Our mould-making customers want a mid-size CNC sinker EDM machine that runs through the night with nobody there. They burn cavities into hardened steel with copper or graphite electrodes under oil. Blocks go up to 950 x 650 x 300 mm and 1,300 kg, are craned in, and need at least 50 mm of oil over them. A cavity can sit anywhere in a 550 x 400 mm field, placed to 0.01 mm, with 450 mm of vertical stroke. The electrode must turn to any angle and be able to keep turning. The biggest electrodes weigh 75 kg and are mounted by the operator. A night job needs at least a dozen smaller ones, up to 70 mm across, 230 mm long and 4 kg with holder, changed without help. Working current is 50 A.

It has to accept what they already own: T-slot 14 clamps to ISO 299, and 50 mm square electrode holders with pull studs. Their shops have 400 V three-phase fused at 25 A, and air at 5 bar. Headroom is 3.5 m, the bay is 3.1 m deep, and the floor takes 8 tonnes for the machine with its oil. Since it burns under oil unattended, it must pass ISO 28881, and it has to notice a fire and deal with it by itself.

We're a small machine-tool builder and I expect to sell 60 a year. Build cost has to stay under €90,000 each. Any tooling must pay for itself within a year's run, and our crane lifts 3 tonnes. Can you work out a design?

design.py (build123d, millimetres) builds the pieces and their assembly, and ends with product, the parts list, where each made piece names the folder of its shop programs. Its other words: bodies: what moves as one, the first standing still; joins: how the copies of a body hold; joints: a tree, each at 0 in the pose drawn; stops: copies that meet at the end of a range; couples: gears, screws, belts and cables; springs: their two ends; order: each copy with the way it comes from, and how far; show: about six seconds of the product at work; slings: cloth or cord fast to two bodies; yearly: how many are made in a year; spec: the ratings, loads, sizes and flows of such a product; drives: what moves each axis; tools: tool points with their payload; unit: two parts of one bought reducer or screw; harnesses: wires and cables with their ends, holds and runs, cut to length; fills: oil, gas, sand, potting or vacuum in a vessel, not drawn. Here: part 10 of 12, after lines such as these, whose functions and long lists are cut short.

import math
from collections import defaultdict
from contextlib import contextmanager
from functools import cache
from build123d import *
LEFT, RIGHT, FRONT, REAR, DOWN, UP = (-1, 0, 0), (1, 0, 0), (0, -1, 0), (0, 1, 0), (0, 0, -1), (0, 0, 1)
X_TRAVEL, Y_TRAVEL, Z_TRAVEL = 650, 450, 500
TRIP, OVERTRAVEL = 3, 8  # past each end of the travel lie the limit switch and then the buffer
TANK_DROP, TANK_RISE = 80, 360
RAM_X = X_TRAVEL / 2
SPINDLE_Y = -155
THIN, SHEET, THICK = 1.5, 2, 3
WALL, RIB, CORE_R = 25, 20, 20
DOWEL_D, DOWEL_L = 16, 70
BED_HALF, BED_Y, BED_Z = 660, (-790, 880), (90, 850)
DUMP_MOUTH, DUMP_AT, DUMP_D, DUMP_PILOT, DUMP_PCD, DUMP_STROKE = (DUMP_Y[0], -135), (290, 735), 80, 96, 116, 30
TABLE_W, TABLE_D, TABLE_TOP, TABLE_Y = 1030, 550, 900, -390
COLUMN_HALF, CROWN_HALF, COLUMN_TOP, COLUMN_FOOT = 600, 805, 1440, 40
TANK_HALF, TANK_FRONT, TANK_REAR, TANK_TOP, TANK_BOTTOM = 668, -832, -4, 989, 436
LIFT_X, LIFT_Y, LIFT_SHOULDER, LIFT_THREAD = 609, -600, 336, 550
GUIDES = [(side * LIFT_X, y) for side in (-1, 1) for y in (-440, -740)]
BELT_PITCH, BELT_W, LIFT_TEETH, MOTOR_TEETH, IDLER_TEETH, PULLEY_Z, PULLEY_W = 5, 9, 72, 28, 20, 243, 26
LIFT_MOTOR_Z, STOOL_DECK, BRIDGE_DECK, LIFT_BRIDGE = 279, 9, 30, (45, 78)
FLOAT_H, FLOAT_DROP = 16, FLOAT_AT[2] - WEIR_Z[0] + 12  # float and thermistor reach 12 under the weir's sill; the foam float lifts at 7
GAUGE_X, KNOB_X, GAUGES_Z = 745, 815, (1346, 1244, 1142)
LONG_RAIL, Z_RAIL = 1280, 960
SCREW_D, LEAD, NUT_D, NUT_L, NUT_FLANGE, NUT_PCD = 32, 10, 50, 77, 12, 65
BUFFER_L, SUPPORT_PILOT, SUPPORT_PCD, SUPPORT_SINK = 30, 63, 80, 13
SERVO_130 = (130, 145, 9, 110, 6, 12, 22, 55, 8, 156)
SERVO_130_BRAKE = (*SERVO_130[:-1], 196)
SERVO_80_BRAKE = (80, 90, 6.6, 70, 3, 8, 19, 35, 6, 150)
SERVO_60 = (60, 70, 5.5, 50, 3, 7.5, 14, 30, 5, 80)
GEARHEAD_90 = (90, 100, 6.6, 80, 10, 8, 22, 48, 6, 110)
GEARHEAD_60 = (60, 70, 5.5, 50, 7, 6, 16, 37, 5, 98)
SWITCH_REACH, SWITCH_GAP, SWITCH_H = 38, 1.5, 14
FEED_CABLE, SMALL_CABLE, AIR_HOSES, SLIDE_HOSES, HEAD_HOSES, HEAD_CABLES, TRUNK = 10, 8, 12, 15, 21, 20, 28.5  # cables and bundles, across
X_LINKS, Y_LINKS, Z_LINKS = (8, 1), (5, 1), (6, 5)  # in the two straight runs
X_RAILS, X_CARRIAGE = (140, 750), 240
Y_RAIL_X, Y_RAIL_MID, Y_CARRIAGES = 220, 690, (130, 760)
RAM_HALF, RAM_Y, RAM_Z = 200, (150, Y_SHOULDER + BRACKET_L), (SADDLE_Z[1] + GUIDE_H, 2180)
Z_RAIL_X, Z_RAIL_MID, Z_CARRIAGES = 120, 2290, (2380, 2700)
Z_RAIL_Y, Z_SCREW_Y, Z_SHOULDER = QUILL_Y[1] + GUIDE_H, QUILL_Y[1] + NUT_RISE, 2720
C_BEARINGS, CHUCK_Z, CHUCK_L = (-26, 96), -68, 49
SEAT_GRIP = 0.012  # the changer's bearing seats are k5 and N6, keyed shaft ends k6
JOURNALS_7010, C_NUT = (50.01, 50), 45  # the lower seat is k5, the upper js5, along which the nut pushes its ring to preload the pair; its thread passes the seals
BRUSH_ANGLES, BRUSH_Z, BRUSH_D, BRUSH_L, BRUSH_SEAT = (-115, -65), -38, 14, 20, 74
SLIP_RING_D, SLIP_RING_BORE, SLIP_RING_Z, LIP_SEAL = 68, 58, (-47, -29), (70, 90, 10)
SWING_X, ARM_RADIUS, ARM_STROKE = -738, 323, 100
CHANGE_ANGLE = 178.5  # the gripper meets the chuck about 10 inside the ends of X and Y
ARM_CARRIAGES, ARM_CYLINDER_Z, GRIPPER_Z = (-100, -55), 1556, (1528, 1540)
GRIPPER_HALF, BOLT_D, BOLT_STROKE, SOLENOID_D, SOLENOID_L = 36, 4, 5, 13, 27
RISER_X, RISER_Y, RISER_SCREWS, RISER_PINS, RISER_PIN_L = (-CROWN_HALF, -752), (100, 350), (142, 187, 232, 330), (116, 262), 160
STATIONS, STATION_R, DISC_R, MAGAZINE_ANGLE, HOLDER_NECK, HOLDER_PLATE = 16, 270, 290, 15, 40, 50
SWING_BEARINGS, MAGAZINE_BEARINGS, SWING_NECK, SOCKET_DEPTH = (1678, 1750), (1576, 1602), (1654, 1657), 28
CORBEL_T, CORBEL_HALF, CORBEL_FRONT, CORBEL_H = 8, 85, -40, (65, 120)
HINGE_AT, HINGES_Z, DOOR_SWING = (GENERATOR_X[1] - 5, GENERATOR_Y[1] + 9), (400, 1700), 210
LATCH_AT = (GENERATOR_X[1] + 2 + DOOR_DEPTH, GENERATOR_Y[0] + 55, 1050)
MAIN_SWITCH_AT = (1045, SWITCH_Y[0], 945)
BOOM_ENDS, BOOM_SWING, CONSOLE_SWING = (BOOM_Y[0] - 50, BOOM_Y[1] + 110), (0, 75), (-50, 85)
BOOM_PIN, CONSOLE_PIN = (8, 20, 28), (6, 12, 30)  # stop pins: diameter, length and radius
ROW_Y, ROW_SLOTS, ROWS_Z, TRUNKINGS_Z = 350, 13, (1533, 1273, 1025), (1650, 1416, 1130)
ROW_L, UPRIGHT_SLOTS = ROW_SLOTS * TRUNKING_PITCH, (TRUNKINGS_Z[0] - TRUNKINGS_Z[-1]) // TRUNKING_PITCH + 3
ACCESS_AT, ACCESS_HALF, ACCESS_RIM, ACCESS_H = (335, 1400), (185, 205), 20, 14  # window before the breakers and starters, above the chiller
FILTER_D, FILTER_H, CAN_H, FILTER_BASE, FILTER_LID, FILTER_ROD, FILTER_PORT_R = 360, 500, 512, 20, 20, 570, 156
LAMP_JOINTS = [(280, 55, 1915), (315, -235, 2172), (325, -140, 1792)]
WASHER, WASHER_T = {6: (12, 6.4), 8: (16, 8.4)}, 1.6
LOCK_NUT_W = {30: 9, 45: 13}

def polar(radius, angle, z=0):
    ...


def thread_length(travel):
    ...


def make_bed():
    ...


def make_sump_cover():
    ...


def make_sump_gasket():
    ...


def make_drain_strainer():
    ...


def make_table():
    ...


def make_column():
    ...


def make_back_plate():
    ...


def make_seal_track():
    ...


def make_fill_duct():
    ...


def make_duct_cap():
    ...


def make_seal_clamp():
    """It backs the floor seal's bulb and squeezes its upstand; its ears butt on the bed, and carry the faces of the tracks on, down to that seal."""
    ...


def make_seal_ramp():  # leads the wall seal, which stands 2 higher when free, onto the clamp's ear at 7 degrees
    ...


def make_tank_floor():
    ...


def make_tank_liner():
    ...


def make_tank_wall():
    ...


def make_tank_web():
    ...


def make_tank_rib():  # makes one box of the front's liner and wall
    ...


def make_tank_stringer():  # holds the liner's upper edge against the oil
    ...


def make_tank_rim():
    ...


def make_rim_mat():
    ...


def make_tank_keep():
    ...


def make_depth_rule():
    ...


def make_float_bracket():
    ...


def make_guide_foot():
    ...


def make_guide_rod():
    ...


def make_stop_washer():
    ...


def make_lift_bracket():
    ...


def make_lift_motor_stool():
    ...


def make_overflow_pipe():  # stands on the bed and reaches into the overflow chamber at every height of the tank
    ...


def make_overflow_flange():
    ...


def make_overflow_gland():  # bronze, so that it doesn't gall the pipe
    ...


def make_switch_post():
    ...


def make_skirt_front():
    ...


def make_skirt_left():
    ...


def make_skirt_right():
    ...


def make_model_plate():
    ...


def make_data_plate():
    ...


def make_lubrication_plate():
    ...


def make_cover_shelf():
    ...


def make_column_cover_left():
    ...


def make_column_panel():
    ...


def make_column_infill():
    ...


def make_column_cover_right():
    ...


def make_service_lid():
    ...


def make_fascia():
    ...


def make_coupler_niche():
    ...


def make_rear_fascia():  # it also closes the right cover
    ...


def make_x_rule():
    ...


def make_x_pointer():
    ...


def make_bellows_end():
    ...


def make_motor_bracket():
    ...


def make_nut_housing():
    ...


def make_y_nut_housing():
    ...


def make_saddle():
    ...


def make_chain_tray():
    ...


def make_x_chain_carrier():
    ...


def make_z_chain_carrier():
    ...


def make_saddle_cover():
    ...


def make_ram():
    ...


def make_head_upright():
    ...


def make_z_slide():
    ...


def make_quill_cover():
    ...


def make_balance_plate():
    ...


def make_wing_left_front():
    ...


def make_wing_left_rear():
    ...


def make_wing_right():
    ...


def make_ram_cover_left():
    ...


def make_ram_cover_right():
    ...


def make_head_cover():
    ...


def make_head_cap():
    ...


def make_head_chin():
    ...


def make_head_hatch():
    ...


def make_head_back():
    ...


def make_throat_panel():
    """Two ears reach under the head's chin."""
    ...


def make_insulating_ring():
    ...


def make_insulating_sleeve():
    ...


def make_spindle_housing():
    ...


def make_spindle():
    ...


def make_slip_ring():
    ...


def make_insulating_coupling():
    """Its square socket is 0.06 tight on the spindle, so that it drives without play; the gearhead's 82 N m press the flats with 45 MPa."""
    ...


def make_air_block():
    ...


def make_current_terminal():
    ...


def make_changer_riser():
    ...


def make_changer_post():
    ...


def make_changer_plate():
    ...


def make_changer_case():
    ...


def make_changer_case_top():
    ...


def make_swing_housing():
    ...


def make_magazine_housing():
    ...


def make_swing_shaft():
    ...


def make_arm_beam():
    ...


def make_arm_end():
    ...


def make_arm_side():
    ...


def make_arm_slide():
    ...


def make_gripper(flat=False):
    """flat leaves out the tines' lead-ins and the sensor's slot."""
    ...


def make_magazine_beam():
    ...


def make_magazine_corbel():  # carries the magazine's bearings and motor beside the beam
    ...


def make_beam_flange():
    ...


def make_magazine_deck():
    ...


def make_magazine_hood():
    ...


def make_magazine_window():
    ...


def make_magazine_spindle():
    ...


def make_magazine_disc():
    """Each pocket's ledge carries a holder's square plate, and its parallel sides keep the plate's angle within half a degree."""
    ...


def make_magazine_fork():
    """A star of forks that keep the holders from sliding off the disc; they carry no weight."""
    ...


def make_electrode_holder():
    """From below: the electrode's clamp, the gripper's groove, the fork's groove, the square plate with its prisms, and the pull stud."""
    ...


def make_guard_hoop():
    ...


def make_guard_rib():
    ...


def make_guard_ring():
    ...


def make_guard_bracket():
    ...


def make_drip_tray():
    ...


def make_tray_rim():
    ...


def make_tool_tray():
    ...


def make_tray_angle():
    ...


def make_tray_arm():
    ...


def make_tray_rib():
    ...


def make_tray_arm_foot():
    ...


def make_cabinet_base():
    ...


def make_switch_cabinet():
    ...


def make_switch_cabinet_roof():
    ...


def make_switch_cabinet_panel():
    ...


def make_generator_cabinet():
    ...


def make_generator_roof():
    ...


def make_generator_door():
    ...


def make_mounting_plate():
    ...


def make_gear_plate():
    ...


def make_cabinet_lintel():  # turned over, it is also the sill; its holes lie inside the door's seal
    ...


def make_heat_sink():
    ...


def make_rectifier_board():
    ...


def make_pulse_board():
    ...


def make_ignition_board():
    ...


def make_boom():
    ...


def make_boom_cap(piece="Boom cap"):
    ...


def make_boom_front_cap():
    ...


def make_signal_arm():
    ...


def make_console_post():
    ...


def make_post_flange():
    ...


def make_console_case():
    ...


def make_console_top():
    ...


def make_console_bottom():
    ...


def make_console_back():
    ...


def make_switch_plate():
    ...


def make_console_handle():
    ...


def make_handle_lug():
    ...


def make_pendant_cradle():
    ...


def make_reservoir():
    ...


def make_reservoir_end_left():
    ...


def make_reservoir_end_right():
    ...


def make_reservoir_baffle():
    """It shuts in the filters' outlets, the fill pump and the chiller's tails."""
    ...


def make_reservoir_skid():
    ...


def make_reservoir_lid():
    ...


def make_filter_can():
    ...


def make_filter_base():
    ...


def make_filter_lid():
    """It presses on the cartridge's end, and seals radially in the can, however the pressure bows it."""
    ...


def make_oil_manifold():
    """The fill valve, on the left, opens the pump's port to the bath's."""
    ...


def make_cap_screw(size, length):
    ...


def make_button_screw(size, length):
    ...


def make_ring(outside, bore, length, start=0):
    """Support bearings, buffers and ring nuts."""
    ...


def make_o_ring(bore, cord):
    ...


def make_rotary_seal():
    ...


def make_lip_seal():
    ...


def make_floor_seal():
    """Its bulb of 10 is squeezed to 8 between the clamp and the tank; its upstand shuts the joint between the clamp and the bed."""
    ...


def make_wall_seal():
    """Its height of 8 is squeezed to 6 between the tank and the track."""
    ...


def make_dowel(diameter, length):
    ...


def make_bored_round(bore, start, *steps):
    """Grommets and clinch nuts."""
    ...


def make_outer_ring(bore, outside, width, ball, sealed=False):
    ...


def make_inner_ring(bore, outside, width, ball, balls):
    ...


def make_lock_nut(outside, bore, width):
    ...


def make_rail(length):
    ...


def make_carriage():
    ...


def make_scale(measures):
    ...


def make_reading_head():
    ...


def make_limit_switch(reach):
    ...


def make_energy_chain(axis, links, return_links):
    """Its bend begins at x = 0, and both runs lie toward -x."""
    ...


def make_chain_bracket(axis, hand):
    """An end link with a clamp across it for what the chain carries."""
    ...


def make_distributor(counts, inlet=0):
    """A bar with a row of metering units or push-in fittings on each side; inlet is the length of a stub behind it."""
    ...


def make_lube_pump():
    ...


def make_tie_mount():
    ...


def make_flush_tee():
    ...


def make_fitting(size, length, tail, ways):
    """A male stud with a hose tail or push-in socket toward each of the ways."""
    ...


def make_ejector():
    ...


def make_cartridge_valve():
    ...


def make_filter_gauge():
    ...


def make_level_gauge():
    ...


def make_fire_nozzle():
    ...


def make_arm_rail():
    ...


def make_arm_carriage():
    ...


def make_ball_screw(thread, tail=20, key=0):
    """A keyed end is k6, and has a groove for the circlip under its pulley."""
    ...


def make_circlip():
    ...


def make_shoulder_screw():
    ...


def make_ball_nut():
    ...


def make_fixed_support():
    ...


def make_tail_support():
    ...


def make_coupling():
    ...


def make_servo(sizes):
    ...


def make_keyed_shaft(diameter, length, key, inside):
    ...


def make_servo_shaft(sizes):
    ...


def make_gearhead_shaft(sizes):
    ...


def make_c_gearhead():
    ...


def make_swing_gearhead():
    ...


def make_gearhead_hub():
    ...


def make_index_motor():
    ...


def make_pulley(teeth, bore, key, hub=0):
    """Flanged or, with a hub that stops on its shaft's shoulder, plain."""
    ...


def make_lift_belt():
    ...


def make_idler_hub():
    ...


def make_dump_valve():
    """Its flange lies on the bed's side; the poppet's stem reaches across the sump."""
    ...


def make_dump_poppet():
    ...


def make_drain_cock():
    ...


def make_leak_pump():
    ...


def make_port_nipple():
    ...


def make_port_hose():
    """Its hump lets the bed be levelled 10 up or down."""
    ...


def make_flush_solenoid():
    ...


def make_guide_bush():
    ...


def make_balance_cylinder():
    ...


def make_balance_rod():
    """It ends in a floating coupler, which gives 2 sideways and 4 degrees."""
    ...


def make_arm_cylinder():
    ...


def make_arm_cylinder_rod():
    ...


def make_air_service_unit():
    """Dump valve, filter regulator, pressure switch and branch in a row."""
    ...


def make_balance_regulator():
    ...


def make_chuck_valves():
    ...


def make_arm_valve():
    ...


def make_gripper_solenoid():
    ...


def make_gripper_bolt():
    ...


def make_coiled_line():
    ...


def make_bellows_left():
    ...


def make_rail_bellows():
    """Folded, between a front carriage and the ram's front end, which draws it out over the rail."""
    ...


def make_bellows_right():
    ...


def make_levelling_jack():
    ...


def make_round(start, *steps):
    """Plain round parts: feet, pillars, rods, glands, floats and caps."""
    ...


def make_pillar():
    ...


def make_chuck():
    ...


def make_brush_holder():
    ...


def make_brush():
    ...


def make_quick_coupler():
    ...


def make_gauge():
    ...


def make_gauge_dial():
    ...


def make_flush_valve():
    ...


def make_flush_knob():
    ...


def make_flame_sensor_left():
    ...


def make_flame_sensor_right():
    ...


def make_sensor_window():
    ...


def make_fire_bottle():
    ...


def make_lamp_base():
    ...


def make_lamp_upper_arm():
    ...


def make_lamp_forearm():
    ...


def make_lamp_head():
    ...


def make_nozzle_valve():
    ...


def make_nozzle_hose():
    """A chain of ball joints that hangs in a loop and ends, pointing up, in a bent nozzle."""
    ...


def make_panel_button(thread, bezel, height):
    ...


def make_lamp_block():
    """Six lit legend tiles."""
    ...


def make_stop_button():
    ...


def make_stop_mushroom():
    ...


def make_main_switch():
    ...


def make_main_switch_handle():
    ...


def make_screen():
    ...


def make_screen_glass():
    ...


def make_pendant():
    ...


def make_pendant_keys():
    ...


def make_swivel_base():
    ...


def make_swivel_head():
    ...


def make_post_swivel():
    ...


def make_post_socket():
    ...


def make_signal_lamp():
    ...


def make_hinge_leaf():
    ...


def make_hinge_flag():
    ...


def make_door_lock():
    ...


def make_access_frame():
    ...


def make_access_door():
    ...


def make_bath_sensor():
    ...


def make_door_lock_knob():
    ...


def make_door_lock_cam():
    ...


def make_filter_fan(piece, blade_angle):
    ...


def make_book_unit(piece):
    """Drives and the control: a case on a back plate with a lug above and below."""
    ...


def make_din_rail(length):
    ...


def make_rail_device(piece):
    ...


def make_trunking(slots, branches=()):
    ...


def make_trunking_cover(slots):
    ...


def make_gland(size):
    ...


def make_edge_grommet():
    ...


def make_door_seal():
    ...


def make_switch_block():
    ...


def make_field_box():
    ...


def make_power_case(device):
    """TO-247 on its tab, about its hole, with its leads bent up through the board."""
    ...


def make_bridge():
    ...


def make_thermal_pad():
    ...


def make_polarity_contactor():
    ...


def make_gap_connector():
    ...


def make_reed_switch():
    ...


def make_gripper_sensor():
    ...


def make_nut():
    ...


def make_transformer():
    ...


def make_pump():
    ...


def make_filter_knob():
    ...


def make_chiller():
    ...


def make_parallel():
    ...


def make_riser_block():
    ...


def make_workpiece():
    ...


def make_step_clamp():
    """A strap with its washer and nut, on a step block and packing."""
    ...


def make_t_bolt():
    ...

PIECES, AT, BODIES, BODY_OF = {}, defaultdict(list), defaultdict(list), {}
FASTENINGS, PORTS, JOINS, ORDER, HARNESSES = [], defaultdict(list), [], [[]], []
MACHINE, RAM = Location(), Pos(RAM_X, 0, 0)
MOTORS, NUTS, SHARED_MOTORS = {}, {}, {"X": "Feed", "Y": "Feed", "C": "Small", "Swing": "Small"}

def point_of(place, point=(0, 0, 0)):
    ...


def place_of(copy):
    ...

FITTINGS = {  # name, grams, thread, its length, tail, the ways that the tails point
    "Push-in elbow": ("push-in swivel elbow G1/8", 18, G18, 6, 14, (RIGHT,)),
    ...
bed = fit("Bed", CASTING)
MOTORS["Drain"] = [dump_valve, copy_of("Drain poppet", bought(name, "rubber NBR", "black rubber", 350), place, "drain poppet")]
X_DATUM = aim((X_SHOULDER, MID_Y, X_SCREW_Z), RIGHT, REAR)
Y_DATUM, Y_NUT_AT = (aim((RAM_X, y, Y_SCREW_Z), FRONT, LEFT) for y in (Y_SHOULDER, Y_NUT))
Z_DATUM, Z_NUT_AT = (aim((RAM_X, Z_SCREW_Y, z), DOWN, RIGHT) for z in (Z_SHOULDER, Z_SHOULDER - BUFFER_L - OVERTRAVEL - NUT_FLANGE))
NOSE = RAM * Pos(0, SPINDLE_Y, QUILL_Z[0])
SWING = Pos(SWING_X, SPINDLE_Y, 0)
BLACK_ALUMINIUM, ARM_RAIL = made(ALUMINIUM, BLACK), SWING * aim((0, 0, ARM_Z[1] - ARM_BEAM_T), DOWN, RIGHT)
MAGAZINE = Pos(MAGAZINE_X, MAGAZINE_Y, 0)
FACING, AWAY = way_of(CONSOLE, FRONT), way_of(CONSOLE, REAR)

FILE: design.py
if __name__ == "__main__":
    assembly = Compound(children=[
        AT["Bed"][0] * make_bed(),  # Bed-1
        *[place * make_levelling_jack() for place in AT["Levelling jack"]],  # Levelling jack
        AT["Column"][0] * make_column(),  # Column-1
        *[place * make_dowel(DOWEL_D, DOWEL_L) for place in AT["Dowel"]],  # Dowel
        *[place * make_dowel(DOWEL_D, RISER_PIN_L) for place in AT["Long dowel"]],  # Long dowel
        *[place * make_tie_mount() for place in AT["Tie mount"]],  # Tie mount
        AT["Floor seal"][0] * make_floor_seal(),  # Floor seal-1
        AT["Seal clamp"][0] * make_seal_clamp(),  # Seal clamp-1
        *[place * make_seal_ramp() for place in AT["Seal ramp"]],  # Seal ramp
        AT["Drain strainer"][0] * make_drain_strainer(),  # Drain strainer-1
        AT["Drain valve"][0] * make_dump_valve(),  # Drain valve-1
        AT["Drain poppet"][0] * make_dump_poppet(),  # Drain poppet-1
        AT["Sump gasket"][0] * make_sump_gasket(),  # Sump gasket-1
        AT["Sump cover"][0] * make_sump_cover(),  # Sump cover-1
        *[place * make_drain_cock() for place in AT["Drain cock"]],  # Drain cock
        AT["Leak pump"][0] * make_leak_pump(),  # Leak pump-1
        AT["Back plate"][0] * make_back_plate(),  # Back plate-1
        *[place * make_seal_track() for place in AT["Seal track"]],  # Seal track
        *[place * make_ring(*WASHER[6], WASHER_T) for place in AT["Washer M6"]],  # Washer M6
        AT["Fill duct"][0] * make_fill_duct(),  # Fill duct-1
        *[place * make_duct_cap() for place in AT["Duct cap"]],  # Duct cap
        AT["Table"][0] * make_table(),  # Table-1
        *[place * make_guide_foot() for place in AT["Guide foot"]],  # Guide foot
        *[place * make_guide_rod() for place in AT["Guide rod"]],  # Guide rod
        AT["Lift motor stool"][0] * make_lift_motor_stool(),  # Lift motor stool-1
        AT["Lift motor"][0] * make_servo(SERVO_80_BRAKE),  # Lift motor-1
        AT["Lift motor shaft"][0] * make_servo_shaft(SERVO_80_BRAKE),  # Lift motor shaft-1
        AT["Motor pulley"][0] * make_pulley(MOTOR_TEETH, 18.99, 6),  # Motor pulley-1
        *[place * make_lift_bracket() for place in AT["Lift bracket"]],  # Lift bracket
        *[place * make_ball_screw(LIFT_THREAD, 5, 6) for place in AT["Lift screw"]],  # Lift screw
        *[place * make_ball_nut() for place in AT["Ball nut"]],  # Ball nut
        *[place * make_fixed_support() for place in AT["Fixed support"]],  # Fixed support
        *[place * make_ring(38, 25, 61, -61) for place in AT["Fixed support rings"]],  # Fixed support rings
        *[place * make_pulley(LIFT_TEETH, 19.99, 6, hub=2) for place in AT["Lift pulley"]],  # Lift pulley
        *[place * make_circlip() for place in AT["Circlip"]],  # Circlip
        *[place * make_idler_hub() for place in AT["Idler hub"]],  # Idler hub
        *[place * make_pulley(IDLER_TEETH, 19, 0) for place in AT["Idler pulley"]],  # Idler pulley
        *[place * make_lift_belt() for place in AT["Lift belt"]],  # Lift belt
        AT["Overflow pipe"][0] * make_overflow_pipe(),  # Overflow pipe-1
        AT["Overflow flange"][0] * make_overflow_flange(),  # Overflow flange-1
        *[place * make_shoulder_screw() for place in AT["Shoulder screw"]],  # Shoulder screw
        AT["Switch post"][0] * make_switch_post(),  # Switch post-1
        *[place * make_limit_switch(14) for place in AT["Tank switch"]],  # Tank switch
        AT["Tank floor"][0] * make_tank_floor(),  # Tank floor-1
        AT["Tank liner"][0] * make_tank_liner(),  # Tank liner-1
        *[place * make_tank_web() for place in AT["Tank web"]],  # Tank web
        *[place * make_tank_rib() for place in AT["Tank rib"]],  # Tank rib
        AT["Tank stringer"][0] * make_tank_stringer(),  # Tank stringer-1
        AT["Tank wall"][0] * make_tank_wall(),  # Tank wall-1
        *[place * make_tank_keep() for place in AT["Tank keep"]],  # Tank keep
        *[place * make_wall_seal() for place in AT["Wall seal"]],  # Wall seal
        AT["Overflow gland"][0] * make_overflow_gland(),  # Overflow gland-1
        *[place * make_o_ring(60, 4) for place in AT["O-ring 60x4"]],  # O-ring 60x4
        *[place * make_guide_bush() for place in AT["Guide bush"]],  # Guide bush
        *[place * make_stop_washer() for place in AT["Stop washer"]],  # Stop washer
        AT["Tank rim"][0] * make_tank_rim(),  # Tank rim-1
        *[place * make_bored_round(5, -3, (8.7, 0), (6.4, 1.4)) for place in AT["Clinch nut"]],  # Clinch nut
        AT["Rim mat"][0] * make_rim_mat(),  # Rim mat-1
        AT["Depth rule"][0] * make_depth_rule(),  # Depth rule-1
        AT["Float bracket"][0] * make_float_bracket(),  # Float bracket-1
        AT["Float switch"][0] * make_round(-FLOAT_DROP - 1, (10, -FLOAT_DROP), (24, FLOAT_H - FLOAT_DROP), (8, -12), (14, 0), (10, 30)),  # Float switch-1
        *[place * make_rail(LONG_RAIL) for place in AT["Long rail"]],  # Long rail
        *[place * make_tail_support() for place in AT["Tail support"]],  # Tail support
        AT["Linear scale 720"][0] * make_scale(720),  # Linear scale 720-1
        *[place * make_reading_head() for place in AT["Reading head"]],  # Reading head
        *[place * make_limit_switch(SWITCH_REACH) for place in AT["Limit switch"]],  # Limit switch
        AT["Saddle"][0] * make_saddle(),  # Saddle-1
        *[place * make_carriage() for place in AT["Carriage"]],  # Carriage
        *[place * make_nut_housing() for place in AT["Nut housing"]],  # Nut housing
        AT["Y nut housing"][0] * make_y_nut_housing(),  # Y nut housing-1
        AT["X screw"][0] * make_ball_screw(thread_length(X_TRAVEL)),  # X screw-1
        *[place * make_ring(48, SCREW_D - 0.8, BUFFER_L) for place in AT["Buffer"]],  # Buffer
        *[place * make_ring(52, 25, 15, -7.5) for place in AT["Tail bearing"]],  # Tail bearing
        *[place * make_motor_bracket() for place in AT["Motor bracket"]],  # Motor bracket
        *[place * make_coupling() for place in AT["Coupling"]],  # Coupling
        *[place * make_servo(SERVO_130) for place in AT["Feed motor"]],  # Feed motor
        *[place * make_servo_shaft(SERVO_130) for place in AT["Feed motor shaft"]],  # Feed motor shaft
        *[place * make_bellows_end() for place in AT["Bellows end"]],  # Bellows end
        AT["Bellows left"][0] * make_bellows_left(),  # Bellows left-1
        AT["Bellows right"][0] * make_bellows_right(),  # Bellows right-1
        *[place * make_rail_bellows() for place in AT["Rail bellows"]],  # Rail bellows
        AT["X chain carrier"][0] * make_x_chain_carrier(),  # X chain carrier-1
        AT["Saddle oil distributor"][0] * make_distributor((5, 7)),  # Saddle oil distributor-1
        AT["Ram"][0] * make_ram(),  # Ram-1
        *[place * make_scale(520) for place in AT["Linear scale 520"]],  # Linear scale 520
        AT["Flush tee"][0] * make_flush_tee(),  # Flush tee-1
        AT["Y screw"][0] * make_ball_screw(thread_length(Y_TRAVEL)),  # Y screw-1
        AT["Y energy chain"][0] * make_energy_chain("Y", *Y_LINKS),  # Y energy chain-1
        *[place * make_chain_bracket("X", 1) for place in AT["Chain end"]],  # Chain end
        *[place * make_saddle_cover() for place in AT["Saddle cover"]],  # Saddle cover
        AT["X pointer"][0] * make_x_pointer(),  # X pointer-1
        AT["Head upright"][0] * make_head_upright(),  # Head upright-1
        *[place * make_rail(Z_RAIL) for place in AT["Z rail"]],  # Z rail
        AT["Z slide"][0] * make_z_slide(),  # Z slide-1
        AT["Slide oil distributor"][0] * make_distributor((2, 3), WALL + 14),  # Slide oil distributor-1
        AT["Z chain carrier"][0] * make_z_chain_carrier(),  # Z chain carrier-1
        AT["Z energy chain"][0] * make_energy_chain("Z", *Z_LINKS),  # Z energy chain-1
        AT["Z chain bracket"][0] * make_chain_bracket("Z", 1),  # Z chain bracket-1
        AT["Z chain driver"][0] * make_chain_bracket("Z", -1),  # Z chain driver-1
        AT["Z screw"][0] * make_ball_screw(thread_length(Z_TRAVEL)),  # Z screw-1
        AT["Z motor"][0] * make_servo(SERVO_130_BRAKE),  # Z motor-1
        AT["Z motor shaft"][0] * make_servo_shaft(SERVO_130_BRAKE),  # Z motor shaft-1
        AT["Balance plate"][0] * make_balance_plate(),  # Balance plate-1
        AT["Balance cylinder"][0] * make_balance_cylinder(),  # Balance cylinder-1
        AT["Balance rod"][0] * make_balance_rod(),  # Balance rod-1
        AT["Cylinder elbow"][0] * make_fitting(*FITTINGS["Cylinder elbow"][2:]),  # Cylinder elbow-1
        AT["Spindle housing"][0] * make_spindle_housing(),  # Spindle housing-1
        *[place * make_rotary_seal() for place in AT["Rotary seal"]],  # Rotary seal
        *[place * make_outer_ring(50, 80, 16, 8.7, sealed=True) for place in AT["Spindle bearing outer ring"]],  # Spindle bearing outer ring
        *[place * make_inner_ring(50, 80, 16, 8.7, 19) for place in AT["Spindle bearing inner ring"]],  # Spindle bearing inner ring
        AT["Lip seal"][0] * make_lip_seal(),  # Lip seal-1
        AT["Spindle"][0] * make_spindle(),  # Spindle-1
        AT["Slip ring"][0] * make_slip_ring(),  # Slip ring-1
        AT["Lock nut M45"][0] * make_lock_nut(65, C_NUT, LOCK_NUT_W[C_NUT]),  # Lock nut M45-1
        AT["Insulating coupling"][0] * make_insulating_coupling(),  # Insulating coupling-1
        AT["Insulating ring"][0] * make_insulating_ring(),  # Insulating ring-1
        *[place * make_insulating_sleeve() for place in AT["Insulating sleeve"]],  # Insulating sleeve
        *[place * make_ring(*WASHER[8], WASHER_T) for place in AT["Washer M8"]],  # Washer M8
        *[place * make_brush() for place in AT["Brush"]],  # Brush
        *[place * make_ring(12, 10, BRUSH_SEAT - 11 - SLIP_RING_D / 2 - BRUSH_L) for place in AT["Brush spring"]],  # Brush spring
        *[place * make_brush_holder() for place in AT["Brush holder"]],  # Brush holder
        *[place * make_fitting(*FITTINGS["Push-in elbow"][2:]) for place in AT["Push-in elbow"]],  # Push-in elbow
        AT["Air block"][0] * make_air_block(),  # Air block-1
        AT["Breather"][0] * make_round(-4, (5, 0), (8, 6)),  # Breather-1
        AT["Current terminal"][0] * make_current_terminal(),  # Current terminal-1
        AT["Terminal screw"][0] * make_round(-8, (8, 4)),  # Terminal screw-1
        AT["Chuck"][0] * make_chuck(),  # Chuck-1
        *[place * make_o_ring(8, 2) for place in AT["O-ring 8x2"]],  # O-ring 8x2
        AT["Gland M16"][0] * make_gland(16),  # Gland M16-1
        AT["C gearhead"][0] * make_c_gearhead(),  # C gearhead-1
        AT["C gearhead shaft"][0] * make_gearhead_shaft(GEARHEAD_90),  # C gearhead shaft-1
        AT["C gearhead hub"][0] * make_gearhead_hub(),  # C gearhead hub-1
        *[place * make_servo(SERVO_60) for place in AT["Small motor"]],  # Small motor
        *[place * make_servo_shaft(SERVO_60) for place in AT["Small motor shaft"]],  # Small motor shaft
        AT["Quill cover"][0] * make_quill_cover(),  # Quill cover-1
        AT["Throat panel"][0] * make_throat_panel(),  # Throat panel-1
        AT["Head cover"][0] * make_head_cover(),  # Head cover-1
        AT["Head cap"][0] * make_head_cap(),  # Head cap-1
        AT["Head chin"][0] * make_head_chin(),  # Head chin-1
        AT["Head hatch"][0] * make_head_hatch(),  # Head hatch-1
        AT["Wing left front"][0] * make_wing_left_front(),  # Wing left front-1
        AT["Wing left rear"][0] * make_wing_left_rear(),  # Wing left rear-1
        AT["Wing right"][0] * make_wing_right(),  # Wing right-1
        AT["Ram cover left"][0] * make_ram_cover_left(),  # Ram cover left-1
        AT["Ram cover right"][0] * make_ram_cover_right(),  # Ram cover right-1
        AT["Head back"][0] * make_head_back(),  # Head back-1
        AT["Grommet"][0] * make_bored_round(14, -4, (20, -SHEET), (18.1, 0), (23, 2)),  # Grommet-1
        AT["Nozzle valve"][0] * make_nozzle_valve(),  # Nozzle valve-1
        AT["Nozzle hose"][0] * make_nozzle_hose(),  # Nozzle hose-1
        AT["Lamp base"][0] * make_lamp_base(),  # Lamp base-1
        AT["Lamp upper arm"][0] * make_lamp_upper_arm(),  # Lamp upper arm-1
        AT["Lamp forearm"][0] * make_lamp_forearm(),  # Lamp forearm-1
        AT["Lamp head"][0] * make_lamp_head(),  # Lamp head-1
        *[place * make_distributor((1, 3)) for place in AT["Flush distributor"]],  # Flush distributor
        AT["Ejector"][0] * make_ejector(),  # Ejector-1
        *[place * make_fire_nozzle() for place in AT["Fire nozzle"]],  # Fire nozzle
        AT["Changer riser"][0] * make_changer_riser(),  # Changer riser-1
        *[place * make_cover_shelf() for place in AT["Cover shelf"]],  # Cover shelf
        AT["Column panel"][0] * make_column_panel(),  # Column panel-1
        AT["Column cover left"][0] * make_column_cover_left(),  # Column cover left-1
        AT["Column infill"][0] * make_column_infill(),  # Column infill-1
        AT["Service lid"][0] * make_service_lid(),  # Service lid-1
        AT["Flame sensor left"][0] * make_flame_sensor_left(),  # Flame sensor left-1
        AT["Column cover right"][0] * make_column_cover_right(),  # Column cover right-1
        *[place * make_gauge() for place in AT["Gauge"]],  # Gauge
        *[place * make_gauge_dial() for place in AT["Gauge dial"]],  # Gauge dial
        *[place * make_ring(56, 50, 5) for place in AT["Ring nut M50"]],  # Ring nut M50
        *[place * make_flush_valve() for place in AT["Flush valve"]],  # Flush valve
        *[place * make_ring(28, 22, 5) for place in AT["Ring nut M22"]],  # Ring nut M22
        *[place * make_flush_knob() for place in AT["Flush knob"]],  # Flush knob
        AT["Flame sensor right"][0] * make_flame_sensor_right(),  # Flame sensor right-1
        AT["Sensor window"][0] * make_sensor_window(),  # Sensor window-1
        AT["Fascia"][0] * make_fascia(),  # Fascia-1
        AT["Coupler niche"][0] * make_coupler_niche(),  # Coupler niche-1
        *[place * make_quick_coupler() for place in AT["Quick coupler"]],  # Quick coupler
        *[place * make_ring(22, 16, 5) for place in AT["Ring nut M16"]],  # Ring nut M16
        AT["X rule"][0] * make_x_rule(),  # X rule-1
        AT["Gap connector"][0] * make_gap_connector(),  # Gap connector-1
        AT["Rear fascia"][0] * make_rear_fascia(),  # Rear fascia-1
        AT["Chain tray"][0] * make_chain_tray(),  # Chain tray-1
        AT["X energy chain"][0] * make_energy_chain("X", *X_LINKS),  # X energy chain-1
        AT["Lube pump"][0] * make_lube_pump(),  # Lube pump-1
        AT["Air service unit"][0] * make_air_service_unit(),  # Air service unit-1
        AT["Balance regulator"][0] * make_balance_regulator(),  # Balance regulator-1
        AT["Chuck valves"][0] * make_chuck_valves(),  # Chuck valves-1
        AT["Skirt front"][0] * make_skirt_front(),  # Skirt front-1
        AT["Skirt right"][0] * make_skirt_right(),  # Skirt right-1
        AT["Skirt left"][0] * make_skirt_left(),  # Skirt left-1
        AT["Model plate"][0] * make_model_plate(),  # Model plate-1
        AT["Data plate"][0] * make_data_plate(),  # Data plate-1
        AT["Lubrication plate"][0] * make_lubrication_plate(),  # Lubrication plate-1
        AT["Fire bottle"][0] * make_fire_bottle(),  # Fire bottle-1
        AT["Tray arm foot"][0] * make_tray_arm_foot(),  # Tray arm foot-1
        AT["Tray arm"][0] * make_tray_arm(),  # Tray arm-1
        AT["Tray rib"][0] * make_tray_rib(),  # Tray rib-1
        AT["Drip tray"][0] * make_drip_tray(),  # Drip tray-1
        AT["Tray rim"][0] * make_tray_rim(),  # Tray rim-1
        AT["Tray angle"][0] * make_tray_angle(),  # Tray angle-1
        AT["Tool tray"][0] * make_tool_tray(),  # Tool tray-1
        AT["Changer post"][0] * make_changer_post(),  # Changer post-1
        AT["Beam flange"][0] * make_beam_flange(),  # Beam flange-1
        AT["Magazine beam"][0] * make_magazine_beam(),  # Magazine beam-1
        AT["Magazine corbel"][0] * make_magazine_corbel(),  # Magazine corbel-1
        AT["Changer plate"][0] * make_changer_plate(),  # Changer plate-1
        AT["Flame sensor bath"][0] * make_bath_sensor(),  # Flame sensor bath-1
        AT["Swing housing"][0] * make_swing_housing(),  # Swing housing-1
        *[place * make_o_ring(30, 3) for place in AT["O-ring 30x3"]],  # O-ring 30x3
        *[place * make_outer_ring(30, 62, 16, 9.92, sealed=True) for place in AT["Changer bearing outer ring"]],  # Changer bearing outer ring
        *[place * make_inner_ring(30, 62, 16, 9.92, 12) for place in AT["Changer bearing inner ring"]],  # Changer bearing inner ring
        AT["Swing shaft"][0] * make_swing_shaft(),  # Swing shaft-1
        *[place * make_lock_nut(45, 30, LOCK_NUT_W[30]) for place in AT["Lock nut M30"]],  # Lock nut M30
        *[place * make_fitting(*FITTINGS["Air nipple"][2:]) for place in AT["Air nipple"]],  # Air nipple
        AT["Arm valve"][0] * make_arm_valve(),  # Arm valve-1
        AT["Swing gearhead"][0] * make_swing_gearhead(),  # Swing gearhead-1
        AT["Swing gearhead shaft"][0] * make_gearhead_shaft(GEARHEAD_60),  # Swing gearhead shaft-1
        AT["Swing gearhead hub"][0] * make_gearhead_hub(),  # Swing gearhead hub-1
        *[place * make_pillar() for place in AT["Pillar"]],  # Pillar
        AT["Changer case"][0] * make_changer_case(),  # Changer case-1
        AT["Changer case top"][0] * make_changer_case_top(),  # Changer case top-1
        AT["Arm beam"][0] * make_arm_beam(),  # Arm beam-1
        AT["Arm rail"][0] * make_arm_rail(),  # Arm rail-1
        AT["Arm slide"][0] * make_arm_slide(),  # Arm slide-1
        *[place * make_arm_carriage() for place in AT["Arm carriage"]],  # Arm carriage
        AT["Gripper"][0] * make_gripper(),  # Gripper-1
        AT["Gripper solenoid"][0] * make_gripper_solenoid(),  # Gripper solenoid-1
        AT["Gripper bolt"][0] * make_gripper_bolt(),  # Gripper bolt-1
        AT["Arm end"][0] * make_arm_end(),  # Arm end-1
        AT["Arm cylinder"][0] * make_arm_cylinder(),  # Arm cylinder-1
        AT["Arm cylinder rod"][0] * make_arm_cylinder_rod(),  # Arm cylinder rod-1
        *[place * make_arm_side() for place in AT["Arm side"]],  # Arm side
        AT["Coiled line"][0] * make_coiled_line(),  # Coiled line-1
        AT["Magazine deck"][0] * make_magazine_deck(),  # Magazine deck-1
        AT["Magazine housing"][0] * make_magazine_housing(),  # Magazine housing-1
        AT["Magazine spindle"][0] * make_magazine_spindle(),  # Magazine spindle-1
        AT["Index motor"][0] * make_index_motor(),  # Index motor-1
        AT["Index motor shaft"][0] * make_keyed_shaft(16, 29 + CORBEL_T, 5, 65),  # Index motor shaft-1
        AT["Magazine disc"][0] * make_magazine_disc(),  # Magazine disc-1
        AT["Magazine fork"][0] * make_magazine_fork(),  # Magazine fork-1
        AT["Electrode holder"][0] * make_electrode_holder(),  # Electrode holder-1
        AT["Magazine hood"][0] * make_magazine_hood(),  # Magazine hood-1
        AT["Magazine window"][0] * make_magazine_window(),  # Magazine window-1
        AT["Guard bracket"][0] * make_guard_bracket(),  # Guard bracket-1
        AT["Guard ring"][0] * make_guard_ring(),  # Guard ring-1
        AT["Guard hoop"][0] * make_guard_hoop(),  # Guard hoop-1
        *[place * make_guard_rib() for place in AT["Guard rib"]],  # Guard rib
        AT["Oil manifold"][0] * make_oil_manifold(),  # Oil manifold-1
        AT["Oil valve"][0] * make_cartridge_valve(),  # Oil valve-1
        AT["Flush solenoid"][0] * make_flush_solenoid(),  # Flush solenoid-1
        *[place * make_port_nipple() for place in AT["Port nipple"]],  # Port nipple
        AT["Port hose"][0] * make_port_hose(),  # Port hose-1
        *[place * make_fitting(*FITTINGS["Hose tail"][2:]) for place in AT["Hose tail"]],  # Hose tail
        AT["Reservoir"][0] * make_reservoir(),  # Reservoir-1
        AT["Reservoir end left"][0] * make_reservoir_end_left(),  # Reservoir end left-1
        *[place * make_reservoir_skid() for place in AT["Reservoir skid"]],  # Reservoir skid
        AT["Reservoir end right"][0] * make_reservoir_end_right(),  # Reservoir end right-1
        AT["Reservoir baffle"][0] * make_reservoir_baffle(),  # Reservoir baffle-1
        AT["Level gauge"][0] * make_level_gauge(),  # Level gauge-1
        *[place * make_fitting((22, 1.5), 14, 19, (UP,)) for place in AT["Bulkhead tail"]],  # Bulkhead tail
        AT["Reservoir lid"][0] * make_reservoir_lid(),  # Reservoir lid-1
        *[place * make_filter_base() for place in AT["Filter base"]],  # Filter base
        *[place * make_filter_can() for place in AT["Filter can"]],  # Filter can
        *[place * make_round(-FILTER_BASE, (16, FILTER_ROD - FILTER_BASE)) for place in AT["Filter rod"]],  # Filter rod
        *[place * make_ring(300, 59, FILTER_H) for place in AT["Filter cartridge"]],  # Filter cartridge
        *[place * make_filter_lid() for place in AT["Filter lid"]],  # Filter lid
        *[place * make_o_ring(345, 5) for place in AT["O-ring 345x5"]],  # O-ring 345x5
        *[place * make_fitting(*FITTINGS["Hose elbow"][2:]) for place in AT["Hose elbow"]],  # Hose elbow
        *[place * make_filter_gauge() for place in AT["Filter gauge"]],  # Filter gauge
        *[place * make_filter_knob() for place in AT["Filter knob"]],  # Filter knob
        *[place * make_pump() for place in AT["Pump"]],  # Pump
        AT["Pump tee"][0] * make_fitting(*FITTINGS["Pump tee"][2:]),  # Pump tee-1
        AT["Cabinet base"][0] * make_cabinet_base(),  # Cabinet base-1
        AT["Switch cabinet"][0] * make_switch_cabinet(),  # Switch cabinet-1
        AT["Switch cabinet roof"][0] * make_switch_cabinet_roof(),  # Switch cabinet roof-1
        AT["Generator cabinet"][0] * make_generator_cabinet(),  # Generator cabinet-1
        AT["Generator roof"][0] * make_generator_roof(),  # Generator roof-1
        *[place * make_round(0, (80, 16), (24, 30), (16, 125)) for place in AT["Cabinet foot"]],  # Cabinet foot
        AT["Mounting plate"][0] * make_mounting_plate(),  # Mounting plate-1
        AT["Transformer"][0] * make_transformer(),  # Transformer-1
        *[place * make_book_unit("Feed drive") for place in AT["Feed drive"]],  # Feed drive
        *[place * make_book_unit("Small drive") for place in AT["Small drive"]],  # Small drive
        AT["Control"][0] * make_book_unit("Control"),  # Control-1
        AT["Trunk gland"][0] * make_bored_round(TRUNK, -12, (50, 0), (60, 6), (54, 28)),  # Trunk gland-1
        AT["Filter fan"][0] * make_filter_fan("Filter fan", 30),  # Filter fan-1
        AT["Exhaust fan"][0] * make_filter_fan("Exhaust fan", -30),  # Exhaust fan-1
        AT["Main switch"][0] * make_main_switch(),  # Main switch-1
        AT["Main switch handle"][0] * make_main_switch_handle(),  # Main switch handle-1
        AT["Blanking plug"][0] * make_round(-12, (50, 0), (70, 6)),  # Blanking plug-1
        AT["Gear plate"][0] * make_gear_plate(),  # Gear plate-1
        *[place * make_cabinet_lintel() for place in AT["Cabinet lintel"]],  # Cabinet lintel
        AT["Rectifier board"][0] * make_rectifier_board(),  # Rectifier board-1
        AT["Ignition board"][0] * make_ignition_board(),  # Ignition board-1
        AT["Polarity contactor"][0] * make_polarity_contactor(),  # Polarity contactor-1
        AT["Door seal"][0] * make_door_seal(),  # Door seal-1
        AT["Gripper sensor"][0] * make_gripper_sensor(),  # Gripper sensor-1
        *[place * make_heat_sink() for place in AT["Heat sink"]],  # Heat sink
        *[place * make_pulse_board() for place in AT["Pulse board"]],  # Pulse board
        *[place * make_edge_grommet() for place in AT["Edge grommet"]],  # Edge grommet
        *[place * make_field_box() for place in AT["Field box"]],  # Field box
        *[place * make_reed_switch() for place in AT["Reed switch"]],  # Reed switch
        *[place * make_thermal_pad() for place in AT["Thermal pad"]],  # Thermal pad
        AT["Bridge"][0] * make_bridge(),  # Bridge-1
        *[place * make_power_case("Pulse transistor") for place in AT["Pulse transistor"]],  # Pulse transistor
        *[place * make_power_case("Power diode") for place in AT["Power diode"]],  # Power diode
        AT["Ignition transistor"][0] * make_power_case("Ignition transistor"),  # Ignition transistor-1
        AT["Main switch block"][0] * make_switch_block(),  # Main switch block-1
        *[place * make_din_rail(ROW_L) for place in AT["DIN rail"]],  # DIN rail
        *[place * make_rail_device("Breaker C10") for place in AT["Breaker C10"]],  # Breaker C10
        AT["Breaker D16"][0] * make_rail_device("Breaker D16"),  # Breaker D16-1
        AT["Breaker C25"][0] * make_rail_device("Breaker C25"),  # Breaker C25-1
        AT["Breaker C2"][0] * make_rail_device("Breaker C2"),  # Breaker C2-1
        *[place * make_rail_device("Contactor") for place in AT["Contactor"]],  # Contactor
        *[place * make_rail_device("Motor starter") for place in AT["Motor starter"]],  # Motor starter
        AT["Safety relay"][0] * make_rail_device("Safety relay"),  # Safety relay-1
        AT["Power supply"][0] * make_rail_device("Power supply"),  # Power supply-1
        AT["Fuse module"][0] * make_rail_device("Fuse module"),  # Fuse module-1
        AT["Terminal strip"][0] * make_rail_device("Terminal strip"),  # Terminal strip-1
        *[place * make_rail_device("End clamp") for place in AT["End clamp"]],  # End clamp
        AT["Earth terminal"][0] * make_rail_device("Earth terminal"),  # Earth terminal-1
        *[place * make_trunking(ROW_SLOTS) for place in AT["Trunking"]],  # Trunking
        AT["Upright trunking"][0] * make_trunking(UPRIGHT_SLOTS, TRUNKINGS_Z),  # Upright trunking-1
        *[place * make_trunking_cover(ROW_SLOTS) for place in AT["Trunking cover"]],  # Trunking cover
        AT["Upright trunking cover"][0] * make_trunking_cover(UPRIGHT_SLOTS),  # Upright trunking cover-1
        *[place * make_gland(25) for place in AT["Gland M25"]],  # Gland M25
        *[place * make_gland(12) for place in AT["Gland M12"]],  # Gland M12
        *[place * make_ring(31, 25, 5) for place in AT["Ring nut M25"]],  # Ring nut M25
        AT["Pendant socket"][0] * make_round(-12, (16, 0), (20, 4), (12, 12)),  # Pendant socket-1
        AT["Door switch"][0] * make_round(-14, (16, 0), (22, 4), (16, 24)),  # Door switch-1
        AT["Door magnet"][0] * make_round(0, (24, 5)),  # Door magnet-1
        *[place * make_round(0, (11, 1), (6, 14)) for place in AT["Earth stud"]],  # Earth stud
        *[place * make_nut() for place in AT["Earth nut"]],  # Earth nut
        AT["Switch cabinet panel"][0] * make_switch_cabinet_panel(),  # Switch cabinet panel-1
        AT["Generator door"][0] * make_generator_door(),  # Generator door-1

        AT["Door lock knob"][0] * make_door_lock_knob(),  # Door lock knob-1
        AT["Door lock"][0] * make_door_lock(),  # Door lock-1
        AT["Door lock cam"][0] * make_door_lock_cam(),  # Door lock cam-1
        AT["Access frame"][0] * make_access_frame(),  # Access frame-1
        AT["Access door"][0] * make_access_door(),  # Access door-1
        *[place * make_hinge_leaf() for place in AT["Hinge leaf"]],  # Hinge leaf
        *[place * make_hinge_flag() for place in AT["Hinge flag"]],  # Hinge flag
        AT["Boom swivel base"][0] * make_swivel_base(),  # Boom swivel base-1
        AT["Boom swivel head"][0] * make_swivel_head(),  # Boom swivel head-1
        AT["Boom"][0] * make_boom(),  # Boom-1
        AT["Boom front cap"][0] * make_boom_front_cap(),  # Boom front cap-1
        AT["Boom cap"][0] * make_boom_cap(),  # Boom cap-1
        AT["Signal arm"][0] * make_signal_arm(),  # Signal arm-1
        AT["Signal lamp"][0] * make_signal_lamp(),  # Signal lamp-1
        AT["Boom stop pin"][0] * make_round(0, (BOOM_PIN[0] + SEAT_GRIP, BOOM_PIN[1])),  # Boom stop pin-1
        AT["Console stop pin"][0] * make_round(0, (CONSOLE_PIN[0] + SEAT_GRIP, CONSOLE_PIN[1])),  # Console stop pin-1
        AT["Post swivel"][0] * make_post_swivel(),  # Post swivel-1
        AT["Post socket"][0] * make_post_socket(),  # Post socket-1
        AT["Console case"][0] * make_console_case(),  # Console case-1
        AT["Console top"][0] * make_console_top(),  # Console top-1
        AT["Console bottom"][0] * make_console_bottom(),  # Console bottom-1
        AT["Post flange"][0] * make_post_flange(),  # Post flange-1
        AT["Console post"][0] * make_console_post(),  # Console post-1
        AT["Console handle"][0] * make_console_handle(),  # Console handle-1
        *[place * make_handle_lug() for place in AT["Handle lug"]],  # Handle lug
        AT["Screen"][0] * make_screen(),  # Screen-1
        AT["Screen glass"][0] * make_screen_glass(),  # Screen glass-1
        AT["Switch plate"][0] * make_switch_plate(),  # Switch plate-1
        AT["Stop button"][0] * make_stop_button(),  # Stop button-1
        AT["Stop mushroom"][0] * make_stop_mushroom(),  # Stop mushroom-1
        AT["Red lamp"][0] * make_panel_button(16, (18, 18), 3),  # Red lamp-1
        AT["White lamp block"][0] * make_lamp_block(),  # White lamp block-1
        *[place * make_panel_button(16, (20, 18), 3) for place in AT["White lamp"]],  # White lamp
        AT["Green button"][0] * make_panel_button(16, (24, 20), 6),  # Green button-1
        AT["Red button"][0] * make_panel_button(16, (24, 20), 6),  # Red button-1
        AT["Pendant cradle"][0] * make_pendant_cradle(),  # Pendant cradle-1
        AT["Pendant"][0] * make_pendant(),  # Pendant-1
        AT["Pendant keys"][0] * make_pendant_keys(),  # Pendant keys-1
        AT["Pendant stop"][0] * make_round(0, (16, 6), (28, 16)),  # Pendant stop-1
        AT["Console back"][0] * make_console_back(),  # Console back-1
        AT["Chiller"][0] * make_chiller(),  # Chiller-1
        *[place * make_t_bolt() for place in AT["T-bolt"]],  # T-bolt
        *[place * make_parallel() for place in AT["Parallel"]],  # Parallel
        *[place * make_riser_block() for place in AT["Riser block"]],  # Riser block
        AT["Workpiece"][0] * make_workpiece(),  # Workpiece-1
        *[place * make_step_clamp() for place in AT["Step clamp"]],  # Step clamp
        *[place * make_button_screw(4, 10) for place in AT["Button screw M4x10"]],  # Button screw M4x10
        *[place * make_button_screw(4, 30) for place in AT["Button screw M4x30"]],  # Button screw M4x30
        *[place * make_button_screw(5, 10) for place in AT["Button screw M5x10"]],  # Button screw M5x10
        *[place * make_button_screw(5, 16) for place in AT["Button screw M5x16"]],  # Button screw M5x16
        *[place * make_button_screw(6, 16) for place in AT["Button screw M6x16"]],  # Button screw M6x16
        *[place * make_cap_screw(3, 12) for place in AT["Cap screw M3x12"]],  # Cap screw M3x12
        *[place * make_cap_screw(5, 16) for place in AT["Cap screw M5x16"]],  # Cap screw M5x16
        *[place * make_cap_screw(5, 30) for place in AT["Cap screw M5x30"]],  # Cap screw M5x30
        *[place * make_cap_screw(5, 50) for place in AT["Cap screw M5x50"]],  # Cap screw M5x50
        *[place * make_cap_screw(6, 16) for place in AT["Cap screw M6x16"]],  # Cap screw M6x16
        *[place * make_cap_screw(6, 20) for place in AT["Cap screw M6x20"]],  # Cap screw M6x20
        *[place * make_cap_screw(6, 40) for place in AT["Cap screw M6x40"]],  # Cap screw M6x40
        *[place * make_cap_screw(8, 25) for place in AT["Cap screw M8x25"]],  # Cap screw M8x25
        *[place * make_cap_screw(8, 30) for place in AT["Cap screw M8x30"]],  # Cap screw M8x30
        *[place * make_cap_screw(8, 65) for place in AT["Cap screw M8x65"]],  # Cap screw M8x65
        *[place * make_cap_screw(10, 25) for place in AT["Cap screw M10x25"]],  # Cap screw M10x25
        *[place * make_cap_screw(10, 35) for place in AT["Cap screw M10x35"]],  # Cap screw M10x35
        *[place * make_cap_screw(10, 90) for place in AT["Cap screw M10x90"]],  # Cap screw M10x90
        *[place * make_cap_screw(12, 30) for place in AT["Cap screw M12x30"]],  # Cap screw M12x30
        *[place * make_cap_screw(16, 150) for place in AT["Cap screw M16x150"]],  # Cap screw M16x150
        *[place * make_cap_screw(16, 80) for place in AT["Cap screw M16x80"]],  # Cap screw M16x80
        *[place * make_cap_screw(20, 70) for place in AT["Cap screw M20x70"]],  # Cap screw M20x70
    ])


# ---------------------------------------------------------------- Product


def joint(name, kind, on, moves, at, axis, span=None, **words):
    return {"name": name, "type": kind, "on": on, "moves": moves, "at": list(at), "axis": list(axis), **({"range": list(span)} if span else {}), **words}


def drive(name, axis, rated, peak, speed, brake=False):
    return {"joint": name, "by": MOTORS[axis], "rated": round(rated), "peak": round(peak), "speed": speed, "brake": brake}


def thrust(torque):
    return torque * 2 * math.pi * 0.9 / (LEAD / 1000)


TURN = 360 / LEAD  # degrees of a screw to a millimetre
LIFT_RATIO = LIFT_TEETH / MOTOR_TEETH
STOP_AT = AT["Stop button"][0]
CHANGE_AT = Vector(SWING_X, SPINDLE_Y) - polar(ARM_RADIUS + ARM_STROKE, CHANGE_ANGLE)
FEED_TORQUE = (7.16, 21.5)  # N m, rated and peak
JUMP_FORCE = 1500  # N, the drag of the oil on a large electrode
TOOLS = [
    {"on": "Chuck-1", "at": point_of(NOSE, (0, 0, CHUCK_Z - CHUCK_L)), "payload_kg": 85},
    {"on": "Table-1", "at": [0, TABLE_Y, TABLE_TOP], "payload_kg": 1500},
    {"on": "Gripper-1", "at": point_of(SWING, (-ARM_RADIUS, 0, GRIPPER_Z[1])), "payload_kg": 5},
]

product = {
    "name": "CNC sinker EDM machine",
    "yearly": 60,
    "pieces": PIECES,
    "bodies": dict(BODIES),
    "joins": JOINS,
    "joints": [
        joint("x axis", "slide", "frame", "saddle", (RAM_X, X_RAILS[0], COLUMN_TOP), RIGHT, (-X_TRAVEL - OVERTRAVEL, OVERTRAVEL)),
        joint("y axis", "slide", "saddle", "ram", (RAM_X + Y_RAIL_X, Y_CARRIAGES[0], RAM_Z[0]), REAR, (-Y_TRAVEL - OVERTRAVEL, OVERTRAVEL)),
        joint("z axis", "slide", "ram", "quill", (RAM_X + Z_RAIL_X, Z_RAIL_Y, Z_CARRIAGES[0]), UP, (-Z_TRAVEL - OVERTRAVEL, OVERTRAVEL)),
        joint("c axis", "hinge", "quill", "spindle", point_of(NOSE), UP),
        joint("tank", "slide", "frame", "tank", (*GUIDES[0], TANK_BOTTOM), UP, (-TANK_DROP, TANK_RISE)),
        joint("arm swing", "hinge", "frame", "arm", point_of(SWING, (0, 0, SWING_BEARINGS[0])), UP, (-MAGAZINE_ANGLE - 1, CHANGE_ANGLE + 1)),
        joint("arm reach", "slide", "arm", "gripper", point_of(ARM_RAIL, (ARM_CARRIAGES[0], 0, 0)), LEFT, (0, ARM_STROKE)),
        joint("gripper bolt", "slide", "gripper", "gripper bolt", point_of(AT["Gripper bolt"][0]), REAR, (0, BOLT_STROKE)),
        joint("magazine", "hinge", "frame", "magazine", point_of(MAGAZINE, (0, 0, MAGAZINE_BEARINGS[0])), UP),
        joint("drain", "slide", "frame", "drain poppet", (BED_HALF, *DUMP_AT), RIGHT, (0, DUMP_STROKE)),
        joint("x screw", "hinge", "frame", "x screw", point_of(X_DATUM), RIGHT),
        joint("y screw", "hinge", "ram", "y screw", point_of(Y_DATUM), REAR),
        joint("z screw", "hinge", "ram", "z screw", point_of(Z_DATUM), UP),
        joint("c motor", "hinge", "quill", "c motor", point_of(place_of(MOTORS["C"][0])), UP),
        joint("swing motor", "hinge", "frame", "swing motor", point_of(place_of(MOTORS["Swing"][0])), UP),
        joint("left lift screw", "hinge", "frame", "left lift screw", (-LIFT_X, LIFT_Y, LIFT_SHOULDER), UP),
        joint("right lift screw", "hinge", "frame", "right lift screw", (LIFT_X, LIFT_Y, LIFT_SHOULDER), UP),
        joint("lift motor", "hinge", "frame", "lift motor", (0, LIFT_Y, LIFT_MOTOR_Z), UP),
        *[joint(body, "hinge", "frame", body, point_of(place), UP) for body, place in zip(("left idler", "right idler"), AT["Idler pulley"])],
        joint("boom", "hinge", "frame", "boom", point_of(AT["Boom swivel base"][0]), UP, BOOM_SWING, holds_by=["Boom swivel base-1", "Boom swivel head-1"]),
        joint("console", "hinge", "boom", "console", point_of(AT["Post swivel"][0]), UP, CONSOLE_SWING, holds_by=["Post swivel-1", "Post socket-1"]),
        joint("emergency stop", "slide", "console", "emergency stop", point_of(STOP_AT), AWAY, (0, 5)),
        joint("main switch", "hinge", "frame", "main switch", MAIN_SWITCH_AT, FRONT, (0, 90)),
        joint("door", "hinge", "frame", "door", (*HINGE_AT, HINGES_Z[0]), UP, (0, DOOR_SWING), after={"latch": 90}, lifts_off=True),
        joint("access door", "hinge", "frame", "access door", point_of(AT["Access door"][0], (ACCESS_HALF[0] + 13, 0, ACCESS_H + 3)), UP, (0, 90), holds_by=["Access frame-1", "Access door-1"]),
        joint("latch", "hinge", "door", "latch", LATCH_AT, RIGHT, (0, 90), holds_by=["Door lock-1", "Door lock knob-1"]),
        # The needle valves open in six turns and rise by their threads
        joint("pressure knob", "hinge", "frame", "pressure knob", (KNOB_X, 0, GAUGES_Z[0]), FRONT),
        joint("suction knob", "hinge", "frame", "suction knob", (KNOB_X, 0, GAUGES_Z[1]), FRONT),
        joint("lamp shoulder", "hinge", "ram", "lamp upper arm", point_of(RAM, LAMP_JOINTS[0]), LEFT, (0, 45), holds_by=["Lamp base-1", "Lamp upper arm-1"]),
